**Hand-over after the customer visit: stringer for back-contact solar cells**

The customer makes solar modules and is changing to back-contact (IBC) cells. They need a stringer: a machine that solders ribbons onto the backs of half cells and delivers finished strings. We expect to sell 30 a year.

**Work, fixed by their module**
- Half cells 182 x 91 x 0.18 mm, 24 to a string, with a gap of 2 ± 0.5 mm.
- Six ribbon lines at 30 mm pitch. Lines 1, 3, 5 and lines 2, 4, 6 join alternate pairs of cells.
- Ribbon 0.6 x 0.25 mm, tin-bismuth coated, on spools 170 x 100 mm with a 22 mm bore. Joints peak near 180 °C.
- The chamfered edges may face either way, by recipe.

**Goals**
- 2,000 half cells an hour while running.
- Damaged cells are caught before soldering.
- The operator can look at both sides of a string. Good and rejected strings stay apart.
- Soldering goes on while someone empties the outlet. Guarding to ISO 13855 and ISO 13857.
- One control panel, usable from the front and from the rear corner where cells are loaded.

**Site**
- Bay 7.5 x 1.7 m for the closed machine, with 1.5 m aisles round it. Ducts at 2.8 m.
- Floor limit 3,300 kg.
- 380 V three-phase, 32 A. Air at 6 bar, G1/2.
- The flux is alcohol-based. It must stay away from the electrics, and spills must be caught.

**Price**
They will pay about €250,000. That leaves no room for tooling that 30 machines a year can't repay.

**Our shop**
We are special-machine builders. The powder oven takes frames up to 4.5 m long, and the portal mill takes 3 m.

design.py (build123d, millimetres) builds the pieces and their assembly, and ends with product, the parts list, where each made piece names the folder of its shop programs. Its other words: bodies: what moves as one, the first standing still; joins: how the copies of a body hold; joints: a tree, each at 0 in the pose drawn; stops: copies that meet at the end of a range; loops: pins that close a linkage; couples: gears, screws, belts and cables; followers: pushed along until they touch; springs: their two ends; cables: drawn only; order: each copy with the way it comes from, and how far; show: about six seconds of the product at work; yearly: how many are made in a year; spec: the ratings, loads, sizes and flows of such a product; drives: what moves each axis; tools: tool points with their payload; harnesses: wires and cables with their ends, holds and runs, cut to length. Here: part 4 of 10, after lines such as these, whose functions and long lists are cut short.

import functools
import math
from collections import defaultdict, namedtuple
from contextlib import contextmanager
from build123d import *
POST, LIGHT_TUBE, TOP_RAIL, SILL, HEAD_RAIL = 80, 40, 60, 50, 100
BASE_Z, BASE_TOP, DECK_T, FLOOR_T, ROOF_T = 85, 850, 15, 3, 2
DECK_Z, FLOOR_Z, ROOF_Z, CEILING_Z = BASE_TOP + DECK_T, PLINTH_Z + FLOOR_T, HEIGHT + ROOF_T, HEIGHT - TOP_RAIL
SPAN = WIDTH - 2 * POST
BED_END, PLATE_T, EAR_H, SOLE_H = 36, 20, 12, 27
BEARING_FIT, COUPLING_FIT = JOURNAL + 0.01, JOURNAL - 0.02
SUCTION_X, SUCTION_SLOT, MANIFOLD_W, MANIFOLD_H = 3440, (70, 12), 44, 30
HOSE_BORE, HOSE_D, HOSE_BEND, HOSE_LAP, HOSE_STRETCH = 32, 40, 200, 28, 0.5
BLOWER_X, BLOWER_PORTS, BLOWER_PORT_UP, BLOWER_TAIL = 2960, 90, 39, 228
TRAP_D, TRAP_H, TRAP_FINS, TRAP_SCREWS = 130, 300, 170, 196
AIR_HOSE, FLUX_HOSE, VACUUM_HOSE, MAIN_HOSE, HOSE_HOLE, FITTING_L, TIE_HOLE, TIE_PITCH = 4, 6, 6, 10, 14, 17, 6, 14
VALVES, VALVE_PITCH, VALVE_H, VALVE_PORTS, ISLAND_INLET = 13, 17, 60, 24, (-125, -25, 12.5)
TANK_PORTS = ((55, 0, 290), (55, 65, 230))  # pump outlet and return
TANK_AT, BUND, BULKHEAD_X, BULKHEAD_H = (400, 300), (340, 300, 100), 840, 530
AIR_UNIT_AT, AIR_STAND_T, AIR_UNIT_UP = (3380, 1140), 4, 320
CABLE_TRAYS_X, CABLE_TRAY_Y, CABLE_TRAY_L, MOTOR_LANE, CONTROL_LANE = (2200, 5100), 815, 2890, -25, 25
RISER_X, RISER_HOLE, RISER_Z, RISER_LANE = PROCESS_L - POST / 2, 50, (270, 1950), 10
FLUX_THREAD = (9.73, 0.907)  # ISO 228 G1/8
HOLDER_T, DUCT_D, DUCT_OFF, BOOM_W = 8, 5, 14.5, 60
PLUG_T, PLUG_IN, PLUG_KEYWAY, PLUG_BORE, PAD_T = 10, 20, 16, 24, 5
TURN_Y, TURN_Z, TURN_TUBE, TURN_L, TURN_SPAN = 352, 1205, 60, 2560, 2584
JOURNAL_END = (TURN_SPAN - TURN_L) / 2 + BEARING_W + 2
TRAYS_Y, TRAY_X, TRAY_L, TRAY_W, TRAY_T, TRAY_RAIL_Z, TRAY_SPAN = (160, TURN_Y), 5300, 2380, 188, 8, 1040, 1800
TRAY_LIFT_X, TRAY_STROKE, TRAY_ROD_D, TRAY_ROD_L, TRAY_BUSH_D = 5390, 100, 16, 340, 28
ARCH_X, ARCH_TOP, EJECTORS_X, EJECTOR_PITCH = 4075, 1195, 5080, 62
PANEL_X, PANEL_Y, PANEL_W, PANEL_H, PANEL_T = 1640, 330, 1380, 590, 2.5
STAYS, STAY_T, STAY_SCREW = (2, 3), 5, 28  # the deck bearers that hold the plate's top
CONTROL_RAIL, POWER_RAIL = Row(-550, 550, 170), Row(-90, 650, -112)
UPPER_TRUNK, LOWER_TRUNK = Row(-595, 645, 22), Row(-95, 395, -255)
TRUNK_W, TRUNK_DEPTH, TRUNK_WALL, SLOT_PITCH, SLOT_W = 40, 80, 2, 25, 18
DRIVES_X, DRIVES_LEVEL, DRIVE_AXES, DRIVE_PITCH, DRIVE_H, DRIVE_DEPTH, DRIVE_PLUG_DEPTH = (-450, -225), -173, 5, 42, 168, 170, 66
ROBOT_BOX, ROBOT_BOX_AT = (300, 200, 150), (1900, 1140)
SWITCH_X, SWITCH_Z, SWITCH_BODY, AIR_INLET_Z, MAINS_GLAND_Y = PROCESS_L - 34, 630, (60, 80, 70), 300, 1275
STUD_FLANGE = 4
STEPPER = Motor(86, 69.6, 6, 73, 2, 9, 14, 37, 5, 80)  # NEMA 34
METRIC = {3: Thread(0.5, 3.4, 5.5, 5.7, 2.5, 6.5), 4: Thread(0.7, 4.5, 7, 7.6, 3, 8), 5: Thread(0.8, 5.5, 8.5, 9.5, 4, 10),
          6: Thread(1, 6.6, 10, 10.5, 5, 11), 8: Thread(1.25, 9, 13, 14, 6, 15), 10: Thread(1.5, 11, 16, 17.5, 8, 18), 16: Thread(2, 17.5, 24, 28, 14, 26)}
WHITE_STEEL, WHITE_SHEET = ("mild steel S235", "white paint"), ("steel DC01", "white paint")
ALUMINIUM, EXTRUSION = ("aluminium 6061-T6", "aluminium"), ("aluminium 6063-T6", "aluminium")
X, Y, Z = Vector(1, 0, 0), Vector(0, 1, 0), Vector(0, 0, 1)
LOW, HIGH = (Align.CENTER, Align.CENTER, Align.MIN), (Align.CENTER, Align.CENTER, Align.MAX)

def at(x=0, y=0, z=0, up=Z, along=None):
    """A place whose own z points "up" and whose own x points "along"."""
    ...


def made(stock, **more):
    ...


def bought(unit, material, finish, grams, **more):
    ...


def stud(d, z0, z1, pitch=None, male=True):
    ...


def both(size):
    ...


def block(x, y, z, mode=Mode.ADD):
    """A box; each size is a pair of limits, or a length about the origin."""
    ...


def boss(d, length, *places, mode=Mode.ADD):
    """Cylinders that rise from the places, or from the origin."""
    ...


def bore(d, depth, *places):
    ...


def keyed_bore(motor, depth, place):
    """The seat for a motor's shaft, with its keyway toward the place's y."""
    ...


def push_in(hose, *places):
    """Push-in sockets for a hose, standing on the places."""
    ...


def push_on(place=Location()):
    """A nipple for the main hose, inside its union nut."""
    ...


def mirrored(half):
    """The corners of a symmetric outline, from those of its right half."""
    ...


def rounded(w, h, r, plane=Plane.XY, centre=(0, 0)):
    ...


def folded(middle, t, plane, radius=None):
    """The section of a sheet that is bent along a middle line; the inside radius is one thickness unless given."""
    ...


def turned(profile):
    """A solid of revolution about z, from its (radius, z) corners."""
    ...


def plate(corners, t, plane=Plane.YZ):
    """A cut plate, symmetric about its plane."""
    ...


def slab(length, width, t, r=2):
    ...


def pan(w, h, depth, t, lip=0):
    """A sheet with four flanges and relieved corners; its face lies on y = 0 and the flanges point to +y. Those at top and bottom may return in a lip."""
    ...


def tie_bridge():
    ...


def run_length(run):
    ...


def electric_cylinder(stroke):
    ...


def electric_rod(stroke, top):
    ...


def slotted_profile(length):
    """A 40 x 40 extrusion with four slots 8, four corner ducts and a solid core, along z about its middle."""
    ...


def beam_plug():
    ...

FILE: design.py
@made(ALUMINIUM)
def make_driven_plug():
    with BuildPart() as plug:
        add(beam_plug())
        keyed_bore(STEPPER, PLUG_KEYWAY, at(z=PLUG_T, up=-Z))
        bore(STEPPER.shaft + 0.02, PLUG_BORE, at(z=PLUG_T, up=-Z))  # with room for the broach's chips
    return plug.part


@made(ALUMINIUM)
def make_idle_plug():
    with BuildPart() as plug:
        add(beam_plug())
        boss(16, (TURN_SPAN - TURN_L) / 2)
        boss(BEARING_FIT, JOURNAL_END)
        bore(DUCT_D, PLUG_IN + JOURNAL_END, (0, 0, -PLUG_IN))
    return plug.part


@made(ALUMINIUM)
def make_tray_support():
    return plate(mirrored([(55, 0), (55, EAR_H), (22, EAR_H, 6), (22, TRAY_RAIL_Z - DECK_Z)]), PLATE_T)


TRAY_LIFT = f"electric cylinder 42 square, lead screw, stroke {TRAY_STROKE}, long rod, 400 N, 25 mm/s, 24 V"


@bought(TRAY_LIFT, "aluminium", "aluminium", 1250)
def make_tray_lift_body():
    return electric_cylinder(TRAY_STROKE)


@bought(TRAY_LIFT, "stainless steel", "chrome", 480)
def make_tray_lift_rod():
    return electric_rod(TRAY_STROKE, TRAY_RAIL_Z - DECK_Z)


@bought(f"hardened linear shaft {TRAY_ROD_D} h6 x {TRAY_ROD_L}, one end tapped M6", "hardened shaft steel", "chrome", 530)
def make_tray_guide_rod():
    r = TRAY_ROD_D / 2
    return turned([(0, -TRAY_ROD_L), (r, -TRAY_ROD_L, 1), (r, 0), (0, 0)])


@bought(f"long linear ball bush {TRAY_ROD_D} x {TRAY_BUSH_D} x 70 with collar and wipers", "bearing steel", "steel", 150)
def make_tray_guide_bush():
    inside, r = TRAY_ROD_D / 2 + 0.02, TRAY_BUSH_D / 2
    return turned([(inside, -64), (r - 0.2, -64), (r - 0.2, -DECK_T - 2), (r, -DECK_T), (r, 0), (r + 4, 0), (r + 4, 6), (inside, 6)])


@made(EXTRUSION)
def make_tray_rail():
    return slotted_profile(TRAY_L)


@made(("aluminium 5052-H32", "light grey paint"))
def make_string_tray():
    return slab(TRAY_L, TRAY_W, TRAY_T, 8)


def ejector_port(x, z=50):
    return at(x, 25, z, Y)


@bought("bank of three vacuum ejectors with valves, non-return valves, switches and IO-Link node, -60 kPa, 24 V", "aluminium", "light grey plastic", 1500)
def make_ejector_bank():  # one serves the cups, and two together the turning beam
    with BuildPart() as bank:
        add(slab(230, 50, 8))
        with GridLocations(EJECTOR_PITCH, 1, 3, 1):
            Box(54, 50, 140, align=LOW)
        boss(26, 5, *[at(k * EJECTOR_PITCH, -25, 112, -Y) for k in (-1, 0, 1)])
        push_in(VACUUM_HOSE, *[ejector_port(k * EJECTOR_PITCH) for k in (-1, 0, 1)])
    return bank.part


# ---------------------------------------------------------------- Electric cabinet and services
@made(("galvanised steel DX51D", "zinc steel"))
def make_mounting_plate():
    return pan(PANEL_W, PANEL_H, 70, PANEL_T)


def standing_sheet(width, height, t, foot):
    """It stands in front of y = 0, on a foot that points to -y."""
    with BuildPart() as sheet:
        extrude(folded([(-foot, t / 2), (-t / 2, t / 2), (-t / 2, height)], t, Plane.YZ), width / 2, both=True)
    return sheet.part


@made(("galvanised steel DX51D", "zinc steel"))
def make_flux_bulkhead():  # bedded in sealant between the flux tank's bay and the electrics, whose cooling air flows out over its top
    return standing_sheet(SPAN - 4, BULKHEAD_H, PANEL_T, 40)


@made(WHITE_STEEL)
def make_panel_stay():  # from a deck bearer's side down to the mounting plate's top flange
    return standing_sheet(50, 80, STAY_T, 44)


@made(WHITE_STEEL)
def make_air_unit_stand():  # just inside a rear door
    return standing_sheet(100, AIR_UNIT_UP + 60, AIR_STAND_T, 60)


def top_hat_rail(row):
    return plate(mirrored([(13.5, 0), (13.5, 6.5), (17.5, 6.5), (17.5, 7.5), (12.5, 7.5), (12.5, 1)]), run_length(row))


@bought(f"top-hat rail EN 60715, 35 x 7.5, {run_length(CONTROL_RAIL)} long", "steel", "zinc steel", 360)
def make_device_rail():
    return top_hat_rail(CONTROL_RAIL)


@bought(f"top-hat rail EN 60715, 35 x 7.5, {run_length(POWER_RAIL)} long", "steel", "zinc steel", 240)
def make_power_rail():
    return top_hat_rail(POWER_RAIL)


def slots(row):
    return range(math.ceil((row.left + SLOT_W) / SLOT_PITCH) * SLOT_PITCH, row.right - SLOT_W, SLOT_PITCH)


def trunking(row):
    """A slotted channel with its lid on."""
    with BuildPart() as channel:
        block(row[:2], TRUNK_W, (0, TRUNK_DEPTH))
        block(row[:2], TRUNK_W + TRUNK_WALL, (TRUNK_DEPTH - 6, TRUNK_DEPTH))
        block(row[:2], TRUNK_W - 2 * TRUNK_WALL, (TRUNK_WALL, TRUNK_DEPTH - TRUNK_WALL), Mode.SUBTRACT)
        with Locations(*[(x, 0, TRUNK_DEPTH / 2) for x in slots(row)]):
            Box(SLOT_W, TRUNK_W, TRUNK_DEPTH - 14, mode=Mode.SUBTRACT)
    return channel.part


def trunking_name(row):
    return f"slotted wiring duct {TRUNK_W} x {TRUNK_DEPTH} with lid, self-adhesive, cut to {run_length(row)}"


@bought(trunking_name(UPPER_TRUNK), "PVC", "grey plastic", 800)
def make_upper_wiring_duct():
    return trunking(UPPER_TRUNK)


@bought(trunking_name(LOWER_TRUNK), "PVC", "grey plastic", 480)
def make_lower_wiring_duct():
    return trunking(LOWER_TRUNK)


# Width, height and depth, and the poles or modules that stand side by side
Device = namedtuple("Device", "width height depth ways")
RAIL_DEVICES = {"End clamp": Device(10, 48, 35, 1), "Circuit breaker": Device(54, 85, 68, 3), "Branch breaker": Device(54, 85, 68, 3), "Control breaker": Device(18, 85, 68, 1),
                "Blower breaker": Device(45, 90, 75, 3), "Contactor": Device(45, 85, 97, 3), "Distribution block": Device(100, 70, 50, 5), "Terminal strip": Device(150, 60, 50, 25),
                "Neutral block": Device(45, 50, 45, 7), "Earth block": Device(45, 50, 45, 7), "Power supply": Device(85, 125, 128, 1), "Fuse module": Device(110, 90, 75, 4),
                "Safety relay": Device(150, 100, 115, 6), "Controller": Device(270, 100, 75, 9), "Heater controller": Device(180, 110, 120, 8), "Stepper drive": Device(55, 110, 120, 1)}


def rail_device(name, screws=False, toggle=False):
    """A housing whose lips take the flanges of the top-hat rail."""
    width, height, depth, ways = RAIL_DEVICES[name]
    shoulder, front, pitch = 0.7 * depth + 7.5, depth + 7.5, width / ways
    with BuildPart() as device:
        block(width, height, (3, shoulder))
        block(width, 0.55 * height, (3, front))
        block(width, 35.1, (6.45, 7.5), Mode.SUBTRACT)
        block(width, 32, (3, 7.5), Mode.SUBTRACT)
        if ways > 1:
            with Locations((0, 0, front)), GridLocations(pitch, 1, ways - 1, 1):
                Box(1, height, 2, mode=Mode.SUBTRACT)
        if screws:
            with Locations((0, 0, shoulder)), GridLocations(pitch, 0.78 * height, ways, 2):
                Cylinder(min(pitch / 3, 3.5), 6, align=HIGH, mode=Mode.SUBTRACT)
        if toggle:
            block(width - 6, (2, 10), (front - 2, front + 9))
    return device.part


@bought("screw clamp end stop for top-hat rail, 10 wide", "PA6", "grey plastic", 15)
def make_end_clamp():
    return rail_device("End clamp")


@bought("circuit breaker 3-pole C32 400 V, terminals for two wires", "PA6", "white plastic", 350)
def make_circuit_breaker():
    return rail_device("Circuit breaker", screws=True, toggle=True)

@bought("circuit breaker 3-pole C16 400 V, terminals for two wires", "PA6", "white plastic", 340)
def make_branch_breaker():
    return rail_device("Branch breaker", screws=True, toggle=True)


@bought("circuit breaker 1-pole C6 230 V, terminals for two wires", "PA6", "white plastic", 115)
def make_control_breaker():
    return rail_device("Control breaker", screws=True, toggle=True)


@bought("motor protection breaker 3-pole 1 to 1.6 A, 400 V", "PA6", "light grey plastic", 290)
def make_blower_breaker():
    return rail_device("Blower breaker", screws=True, toggle=True)


@bought("contactor 3-pole 32 A with mirror contact and two auxiliary make contacts 24 V 6 A, coil 24 V DC", "PA6", "dark grey plastic", 530)
def make_contactor():
    return rail_device("Contactor", screws=True)


@bought("distribution block for rail, 3 poles of 5 ways, 80 A", "PA6 V0 and brass", "light grey plastic", 210)
def make_distribution_block():
    return rail_device("Distribution block", screws=True)


@bought("terminal strip for rail, 25 ways to 6 mm2, with neutral and earth ways bridged", "PA6 V0 and brass", "grey plastic", 300)
def make_terminal_strip():
    return rail_device("Terminal strip", screws=True)


@bought("neutral terminal block for rail, 14 ways to 6 mm2", "PA6 V0 and brass", "blue plastic", 70)
def make_neutral_block():
    return rail_device("Neutral block", screws=True)


@bought("earth terminal block, 14 ways to 6 mm2, with screw clamp foot that bonds the rail", "PA6 V0 and brass", "#9cc51e plastic", 95)
def make_earth_block():
    return rail_device("Earth block", screws=True)


@bought("rail power supply 24 V 30 A 720 W", "aluminium", "aluminium", 1500)
def make_power_supply():
    with BuildPart() as supply:
        add(rail_device("Power supply"))
        with Locations((0, RAIL_DEVICES["Power supply"].height / 2, 52)), GridLocations(9, 1, 8, 1):
            Box(4, 4, 70, mode=Mode.SUBTRACT)  # vents
    return supply.part


@bought("electronic fuse module 24 V, 12 channels of 1 to 6 A, with 0 V terminals", "PA6", "light grey plastic", 260)
def make_fuse_module():
    return rail_device("Fuse module")


@bought("modular safety controller 24 V, 24 in, 16 out", "PA6", "yellow plastic", 750)
def make_safety_relay():
    return rail_device("Safety relay")


@bought("PLC CPU with field bus, Ethernet switch, IO-Link master and 64 channels, with four separately fed output groups, 270 wide, 24 V", "PC-ABS", "dark grey plastic", 1100)
def make_controller():
    return rail_device("Controller")


@bought("solid state relay bank with temperature control and limiter, 8 fused zones, 230 V 6 A", "aluminium", "black plastic", 1600)
def make_heater_controller():
    return rail_device("Heater controller")


@bought("closed-loop stepper drive for rail, with safe torque off, 230 V in, 48 V 4 A out", "aluminium", "black plastic", 600)
def make_stepper_drive():
    return rail_device("Stepper drive")


@bought("servo drive, five axes of 0.4 kW, with mains filter, and safe stop SS1 and safe torque off for each axis, 230 V", "aluminium", "dark grey plastic", 5000)
def make_servo_drive():
    """Book-size drives side by side on one back plate."""
    with BuildPart() as unit:
        block(DRIVE_PITCH * DRIVE_AXES, 200, (0, 4))
        with GridLocations(DRIVE_PITCH, 1, DRIVE_AXES, 1):
            Box(DRIVE_PITCH - 2, DRIVE_H, DRIVE_DEPTH, align=LOW)
            block(28, (55, 70), (DRIVE_DEPTH - 1, DRIVE_DEPTH), Mode.SUBTRACT)  # display
    return unit.part


@bought("robot controller, four axes, with safe zone limits, 230 V 1.2 kVA", "aluminium", "light grey paint", 6000)
def make_robot_controller():
    length, width, height = ROBOT_BOX
    with BuildPart() as box:
        add(slab(length + 50, width - 40, 4))
        add(slab(length, width, height, 4))
        with Locations((0, width / 2, height / 2)), GridLocations(20, 1, 12, 1):
            Box(8, 4, height - 50, mode=Mode.SUBTRACT)  # vents
    return box.part


ISOLATOR = "main isolator switch 4-pole 63 A 400 V with earth terminal, shaft and lockable knob"


@bought(ISOLATOR, "PA6", "grey plastic", 300)
def make_main_isolator():
    width, height, depth = SWITCH_BODY
    with BuildPart() as body:
        add(slab(24, height + 36, 4))
        add(slab(width, height, depth - 15))
        add(slab(width, height / 2, depth))
        bore(8.1, 32)
    return body.part


@bought(ISOLATOR, "PA6 and steel", "red plastic", 70)
def make_isolator_knob():
    with BuildPart() as knob:
        add(turned([(0, 30), (4, 30), (4, -POST - 0.5), (22, -POST - 0.5), (22, -POST - 4), (18, -POST - 10), (0, -POST - 10)]))
        extrude(rounded(10, 36, 4, Plane.XY.offset(-POST - 10)), 14, -Z)
    return knob.part


@bought("earthing stud M6 with serrated flange and lock nut", "brass", "brass", 12, threads=stud(6, 0, -6))
def make_earth_stud():
    with BuildPart() as bolt:
        boss(6, 22, (0, 0, -6))
        for level, flats, height in ((0, 13, STUD_FLANGE), (STUD_FLANGE + 1.5, 10, 6)):
            with BuildSketch(Plane.XY.offset(level)):
                RegularPolygon(flats / 2, 6, major_radius=False)
            extrude(amount=height)
    return bolt.part


@bought("stepper drive box, seven axes, with supply 230 V to 48 V 600 W", "aluminium", "grey paint", 4500)
def make_stepper_drive_box():
    with BuildPart() as box:
        add(slab(60, 200, 4))
        add(slab(120, 160, 290, 4))
    return box.part


@bought("side channel blower 380 V 0.4 kW, 80 m3/h, 130 mbar, G1 1/4, with relief valve and two hose tails 32", "aluminium", "grey paint", 10000)
def make_suction_blower():
    outlet, inlet = both(BLOWER_PORTS)
    with BuildPart() as blower:
        boss(246, 75, at(z=128, up=Y))
        fillet(blower.edges().filter_by(GeomType.CIRCLE), 25)
        boss(138, 256, at(z=128, up=Y))
        boss(70, 170, *[at(x, 48, BLOWER_PORT_UP, Y) for x in (inlet, outlet)])
        block(230, (80, 195), (0, 6))
        block(70, (130, 200), (180, 235))  # terminal box
        for x in (inlet, outlet):
            boss(48, BLOWER_TAIL - 218, at(x, 218, BLOWER_PORT_UP, Y))
            boss(HOSE_BORE + HOSE_STRETCH, HOSE_LAP, at(x, BLOWER_TAIL, BLOWER_PORT_UP, Y))
            bore(HOSE_BORE - 5, 100, at(x, BLOWER_TAIL + HOSE_LAP, BLOWER_PORT_UP, -Y))
    return blower.part


@bought("vacuum inlet trap 100 m3/h: finned cooler, stainless condensing mesh, 5 micron filter cartridge and sump with drain plug; hose tail 32 in, compression union 32 out",
        "aluminium", "aluminium", 3600)
def make_flux_trap():  # keeps flux, chips and heat from the blower; mesh and cartridge come out under the lid and are not drawn
    r, tail, reach, lid = TRAP_D / 2, (HOSE_BORE + HOSE_STRETCH) / 2, SUCTION_X - BLOWER_X - BLOWER_TAIL, TRAP_H - 20
    outlet = along_x(-reach, 0, BLOWER_PORT_UP)
    with BuildPart() as trap:
        add(slab(60, TRAP_SCREWS + 20, 4, 6))
        add(turned([(0, 0), (r, 0), (r, lid), (r + 4, lid), (r + 4, TRAP_H, 6), (tail, TRAP_H), (tail, TRAP_H + HOSE_LAP), (0, TRAP_H + HOSE_LAP)]))
        boss(TRAP_FINS, 2, *[(0, 0, z) for z in range(80, 240, 14)])
        with Locations((0, 0, lid - 8)), PolarLocations(r + 3, 3):
            Box(8, 16, 36)  # toggle clips
        boss(HOSE_D, reach, outlet)
        boss(52, HOSE_LAP, outlet)
        boss(14, r + 10, along_x(0, 0, 12))  # drain plug
        bore(TRAP_D - 6, TRAP_H - 8, (0, 0, 4))
        bore(HOSE_BORE - 5, reach, outlet, (0, 0, lid))
        bore(2 * tail, HOSE_LAP, outlet)
    return trap.part


@bought("deep-drawn spill tray 10 L with two fixing lugs", "stainless steel 304", "stainless steel", 1850)
def make_spill_tray():
    length, width, height = BUND
    with BuildPart() as tray:
        add([slab(length, width, height, 20), slab(length + 50, 30, 2, 6)])
        extrude(rounded(length - 2, width - 2, 19, Plane.XY.offset(1)), height, mode=Mode.SUBTRACT)
    return tray.part


@bought("closed conductive flux tank 8 L with level switch and metering pump, 3 bar, 24 V 12 W", "HDPE", "translucent white", 1800)
def make_flux_tank():
    with BuildPart() as tank:
        add(slab(250, 210, 6, 10))
        add(slab(210, 210, 230, 25))
        extrude(rounded(202, 202, 21, Plane.XY.offset(6)), 220, mode=Mode.SUBTRACT)
        boss(70, 20, (-45, 0, 230))
        block((20, 90), 60, (230, 290))
        boss(8, 220, (*TANK_PORTS[0][:2], 12))  # dip tube
        push_in(FLUX_HOSE, *TANK_PORTS)
        for x, y, z in TANK_PORTS:
            bore(4, z - 12, (x, y, 12))
    return tank.part


@bought("filter-regulator with mist separator, gauge and 24 V dump valve, G1/2, oil-free, 1500 L/min", "aluminium, zinc and pc", "grey", 1400,
        threads=[{"male": False, "d": 20.96, "pitch": 1.814, "from": [x, 0, 50], "to": [x - math.copysign(12, x), 0, 50]} for x in both(154)])
def make_air_service_unit():
    with BuildPart() as unit:
        block(24, 104, (0, 4))
        block(14, 50, (0, 50))
        block(154, 56, (15, 85))
        boss(56, 147, *[at(x, 0, 50, -Y) for x in both(84)])
        boss(44, 100, at(-42, 0, 50, Y))
        boss(42, 23, (-42, 0, 85))
        bore(20.96, 12, at(-77, 0, 50, X), at(77, 0, 50, -X))  # ISO 228 G1/2
    return unit.part


def valve_ports(station):
    return [at((VALVES / 2 + 0.5 - station) * VALVE_PITCH, y, VALVE_H) for y in both(VALVE_PORTS)]


def valve_input(station):
    return valve_ports(station)[1] * Pos(0, VALVE_PORTS)


ISLAND_OUTLET = at(-ISLAND_INLET[0], *ISLAND_INLET[1:], X)


@bought("valve island, nine 5/2 and three 3/2 solenoid valves, two vacuum generators, 18 switch inputs, IO-Link node, 24 V, push-in ports 4 mm, supply 10 mm, with silencers", "aluminium", "light grey plastic", 1900)
def make_valve_island():
    with BuildPart() as island:
        add(slab(250, 100, 25))
        with GridLocations(VALVE_PITCH, 1, VALVES, 1):
            Box(VALVE_PITCH - 2, 96, VALVE_H, align=LOW)
        push_in(AIR_HOSE, *[port for k in range(VALVES) for port in valve_ports(k + 1)])
        push_in(VACUUM_HOSE, ISLAND_OUTLET)
        push_on(at(*ISLAND_INLET, -X))
    return island.part


def straight_fitting(hose, thread, thread_l, flats):
    with BuildPart() as fitting:
        with BuildSketch():
            RegularPolygon(flats / 2, 6, major_radius=False)
        extrude(amount=6)
        boss(thread, thread_l, (0, 0, -thread_l))
        push_on() if hose == MAIN_HOSE else push_in(hose)
        bore(min(hose - 2, 5.5), thread_l, (0, 0, -thread_l))
    return fitting.part


@bought("push-on fitting G1/2, 10 mm tube, straight, 10 bar", "brass", "nickel", 38, threads=stud(20.96, 0, -9, 1.814))
def make_supply_fitting():
    return straight_fitting(MAIN_HOSE, 20.96, 9, 24)  # ISO 228 G1/2


@bought("long bulkhead union M24 x 1.5, G1/2 socket to 10 mm tube, 10 bar", "brass", "nickel", 210,
        threads=stud(24, 0, -10, 1.5) + stud(20.96, 20, 6, 1.814, male=False))
def make_air_inlet():
    with BuildPart() as union:
        with BuildSketch():
            RegularPolygon(15, 6, major_radius=False)
        extrude(amount=20)
        add(turned([(0, 0), (12, 0), (12, -10), (9, -10), (9, -POST), (0, -POST)]))
        push_on(at(z=-POST, up=-Z))
        bore(20.96, 14, (0, 0, 6))  # ISO 228 G1/2
        bore(6.5, POST + 6, (0, 0, -POST))
    return union.part


@bought("push-in fitting G1/8, 6 mm tube, straight, stainless, EPDM seal", "stainless steel 316", "stainless steel", 12, threads=stud(FLUX_THREAD[0], 0, -6, FLUX_THREAD[1]))
def make_flux_fitting():
    return straight_fitting(FLUX_HOSE, FLUX_THREAD[0], 6, 13)


@bought("push-in fitting M5, 4 mm tube, straight", "brass", "nickel", 4, threads=stud(5, 0, -4))
def make_air_fitting():
    return straight_fitting(AIR_HOSE, 5, 4, 10.5)


ELBOW_SOCKET, ROTARY_SOCKET = at(-5, 0, 9, -X), at(-5, 0, 19, -X)


@bought("push-in elbow M6, 6 mm tube", "brass", "nickel", 9, threads=stud(6, 0, -5))
def make_vacuum_elbow():
    with BuildPart() as elbow:
        add(turned([(0, -5), (3, -5), (3, 0), (5, 0), (5, 2), (0, 2)]))
        block(13, 13, (2, 16))
        push_in(VACUUM_HOSE, ELBOW_SOCKET)
        bore(3.5, 16, (0, 0, -5))
        bore(3, 5, ELBOW_SOCKET * Rot(X=180))
    return elbow.part


ROTARY_ELBOW = "rotary push-in elbow M6, 6 mm tube, with ball bearing and seal"


@bought(ROTARY_ELBOW, "brass", "nickel", 7, threads=stud(6, 0, -5))
def make_rotary_elbow_stem():
    return turned([(1.7, -5), (3, -5), (3, 0), (5.5, 0), (5.5, 5), (3, 5), (3, 9), (5, 9), (5, 13), (1.7, 13)])


@bought(ROTARY_ELBOW, "brass", "nickel", 9)
def make_rotary_elbow_body():
    with BuildPart() as body:
        add(turned([(3.05, 5.1), (7, 5.1), (7, 26, 0.5), (0, 26), (0, 21), (1.7, 21), (1.7, 13.05), (5.05, 13.05), (5.05, 8.95), (3.05, 8.95)]))
        push_in(VACUUM_HOSE, ROTARY_SOCKET)
        bore(3, 5, ROTARY_SOCKET * Rot(X=180))
    return body.part


def gland(thread, held):
    """Drawn tightened on a cable or bundle of the size that is held."""
    r = thread / 2
    with BuildPart() as body:
        add(turned([(0, -9), (r, -9), (r, 9), (r + 1.5, 9), (r + 1.5, 26, 4), (0, 26)]))
        with BuildSketch(Plane.XY, Plane.XY.offset(10)):
            RegularPolygon(r + 2, 6, major_radius=False)
        extrude(amount=6)
        bore(held, 35, (0, 0, -9))
    return body.part


@bought("cable gland M25 x 1.5, clamps 11 to 17", "PA6", "black plastic", 20, threads=stud(25, 0, -9, 1.5))
def make_large_gland():
    return gland(25, 15)


@bought("cable gland M20 x 1.5, clamps 6 to 13", "PA6", "black plastic", 12, threads=stud(20, 0, -9, 1.5))
def make_hose_gland():
    return gland(20, 12)


@bought("cable gland M16 x 1.5, clamps 5 to 10, silicone seal", "brass", "nickel", 28, threads=stud(16, 0, -9, 1.5))
def make_cable_gland():
    return gland(16, 8.4)


@bought("cable gland M12 x 1.5, clamps 3 to 6.5", "PA6", "black plastic", 5, threads=stud(12, 0, -9, 1.5))
def make_lead_gland():
    return gland(12, 5.8)


@bought(f"snap-in cable bushing for a hole of {RISER_HOLE} in a 4 mm wall", "PA6", "black plastic", 6)
def make_cable_bushing():
    r = RISER_HOLE / 2 - 0.1
    return turned([(r - 1.5, -9), (r - 0.5, -9), (r + 0.6, -4.1), (r, -4.1), (r, 0), (r + 3, 0), (r + 3, 2.5), (r - 1.5, 2.5, 2)])


@bought("self-adhesive cable tie mount 19 x 19", "PA6", "black plastic", 1)
def make_tie_mount():
    with BuildPart() as mount:
        add([slab(19, 19, 1.5), tie_bridge()])
    return mount.part


@bought(f"slotted cable tray 100 x 10, cut to {CABLE_TRAY_L}", "galvanised steel DX51D", "zinc steel", 3800)
def make_cable_tray():  # it hangs under the bearers, and the cables are tied to its underside
    with BuildPart() as tray:
        extrude(folded(mirrored([(49.25, -10), (49.25, -0.75)]), 1.5, Plane.YZ), CABLE_TRAY_L / 2, both=True)
        with Locations(*[(0, lane + y) for lane in (MOTOR_LANE, CONTROL_LANE) for y in both(22)]), GridLocations(100, 1, 29, 1):
            Box(25, 7, 3, mode=Mode.SUBTRACT)
    return tray.part


# ---------------------------------------------------------------- Screws
def make_screw(standard, d, length):
    size = METRIC[d]
    head = {"ISO4762": [(d / 2, 0), (size.cap / 2, 0), (size.cap / 2, 0.9 * d), (size.cap / 2 - 0.1 * d, d), (0, d)],
            "ISO7380": [(d / 2, 0), (size.button / 2, 0), (size.button / 2, 0.1 * d), (0.45 * d, 0.55 * d), (0, 0.55 * d)],
            "ISO10642": [(d / 2, -0.62 * d), (1.12 * d, 0), (0, 0)],
            "ISO4026": [(d / 2, 0), (0, 0)], "ISO4017": [(d / 2, 0), (0, 0)]}[standard]
    with BuildPart() as screw:
        add(turned([(0, -length), (d / 2 - 0.1 * d, -length), (d / 2, 0.1 * d - length), *head]))
        with BuildSketch(Plane.XY.offset(head[-1][1])):
            RegularPolygon({"ISO4762": size.key / 2, "ISO4017": 0.8 * d}.get(standard, 0.28 * d), 6, major_radius=False)
        if standard == "ISO4017":
            extrude(amount=0.7 * d)
        else:
            extrude(amount=-0.4 * d, mode=Mode.SUBTRACT)
    return screw.part


# ---------------------------------------------------------------- Assembly: each copy is placed once, in the order of fitting
PLACES, PLACE, BODY, STEPS = defaultdict(list), {}, {}, [[]]
JOINS, JOINTS, STOPS, COUPLES, FOLLOWERS, LOOPS, SPRINGS, DRIVES, TOOLS, CABLES, LOOMS = [], [], [], [], [], [], [], [], [], [], []
SCREW_NAMES = {"ISO4762": "Cap screw", "ISO7380": "Button screw", "ISO10642": "Countersunk screw", "ISO4026": "Set screw", "ISO4017": "Hexagon bolt"}


def numbers(vector):
    return tuple(round(v, 4) + 0.0 for v in vector)


def point(place, spot=(0, 0, 0)):
    return numbers((place * Pos(*spot)).position)


def direction(place, way):
    return Vector((place * Pos(*way)).position - place.position)


def piece_of(copy):
    return copy.rpartition("-")[0]


def copy_of(piece, place, body="frame"):
    PLACES[piece].append(place)
    copy = f"{piece}-{len(PLACES[piece])}"
    PLACE[copy], BODY[copy] = place, body
    return copy


def last_fitted():
    return list(PLACE)[-1]


def coming(way, travel, then):
    """The way in, told from the place outward: one straight move, and "then" more."""
    return {"path": [numbers(move) for move in (way * travel, *then)]} if then else {"from": numbers(way), "travel": travel}


def step(copies, way=Z, travel=60, then=()):
    STEPS[-1].append({"put": list(copies), **(coming(way, travel, then) if STEPS[-1] else {})})
    return copies


def put(piece, place, body="frame", way=Z, travel=60, then=()):
    return step([copy_of(piece, place, body)], way, travel, then)[0]


def put_all(piece, places, body="frame", way=Z, travel=60, then=()):
    return step([copy_of(piece, place, body) for place in places], way, travel, then)


def put_unit(parts, place, way=Z, travel=60):
    """The pieces of one bought unit, each with its body, go in together."""
    return step([copy_of(piece, place, body) for piece, body in parts.items()], way, travel)


@contextmanager
def aside(name, way=Z, travel=60, then=()):
    """A sub-assembly that is built on the bench and then fitted whole."""
    STEPS.append([])
    yield
    steps = STEPS.pop()
    STEPS[-1] += [{"group": name, "steps": steps}, {"put": [f"@{name}"], **(coming(way, travel, then) if STEPS[-1] else {})}]


def join(how, copies, *others):
    JOINS.extend([copy, other, how] for copy in ([copies] if isinstance(copies, str) else copies) for other in others)
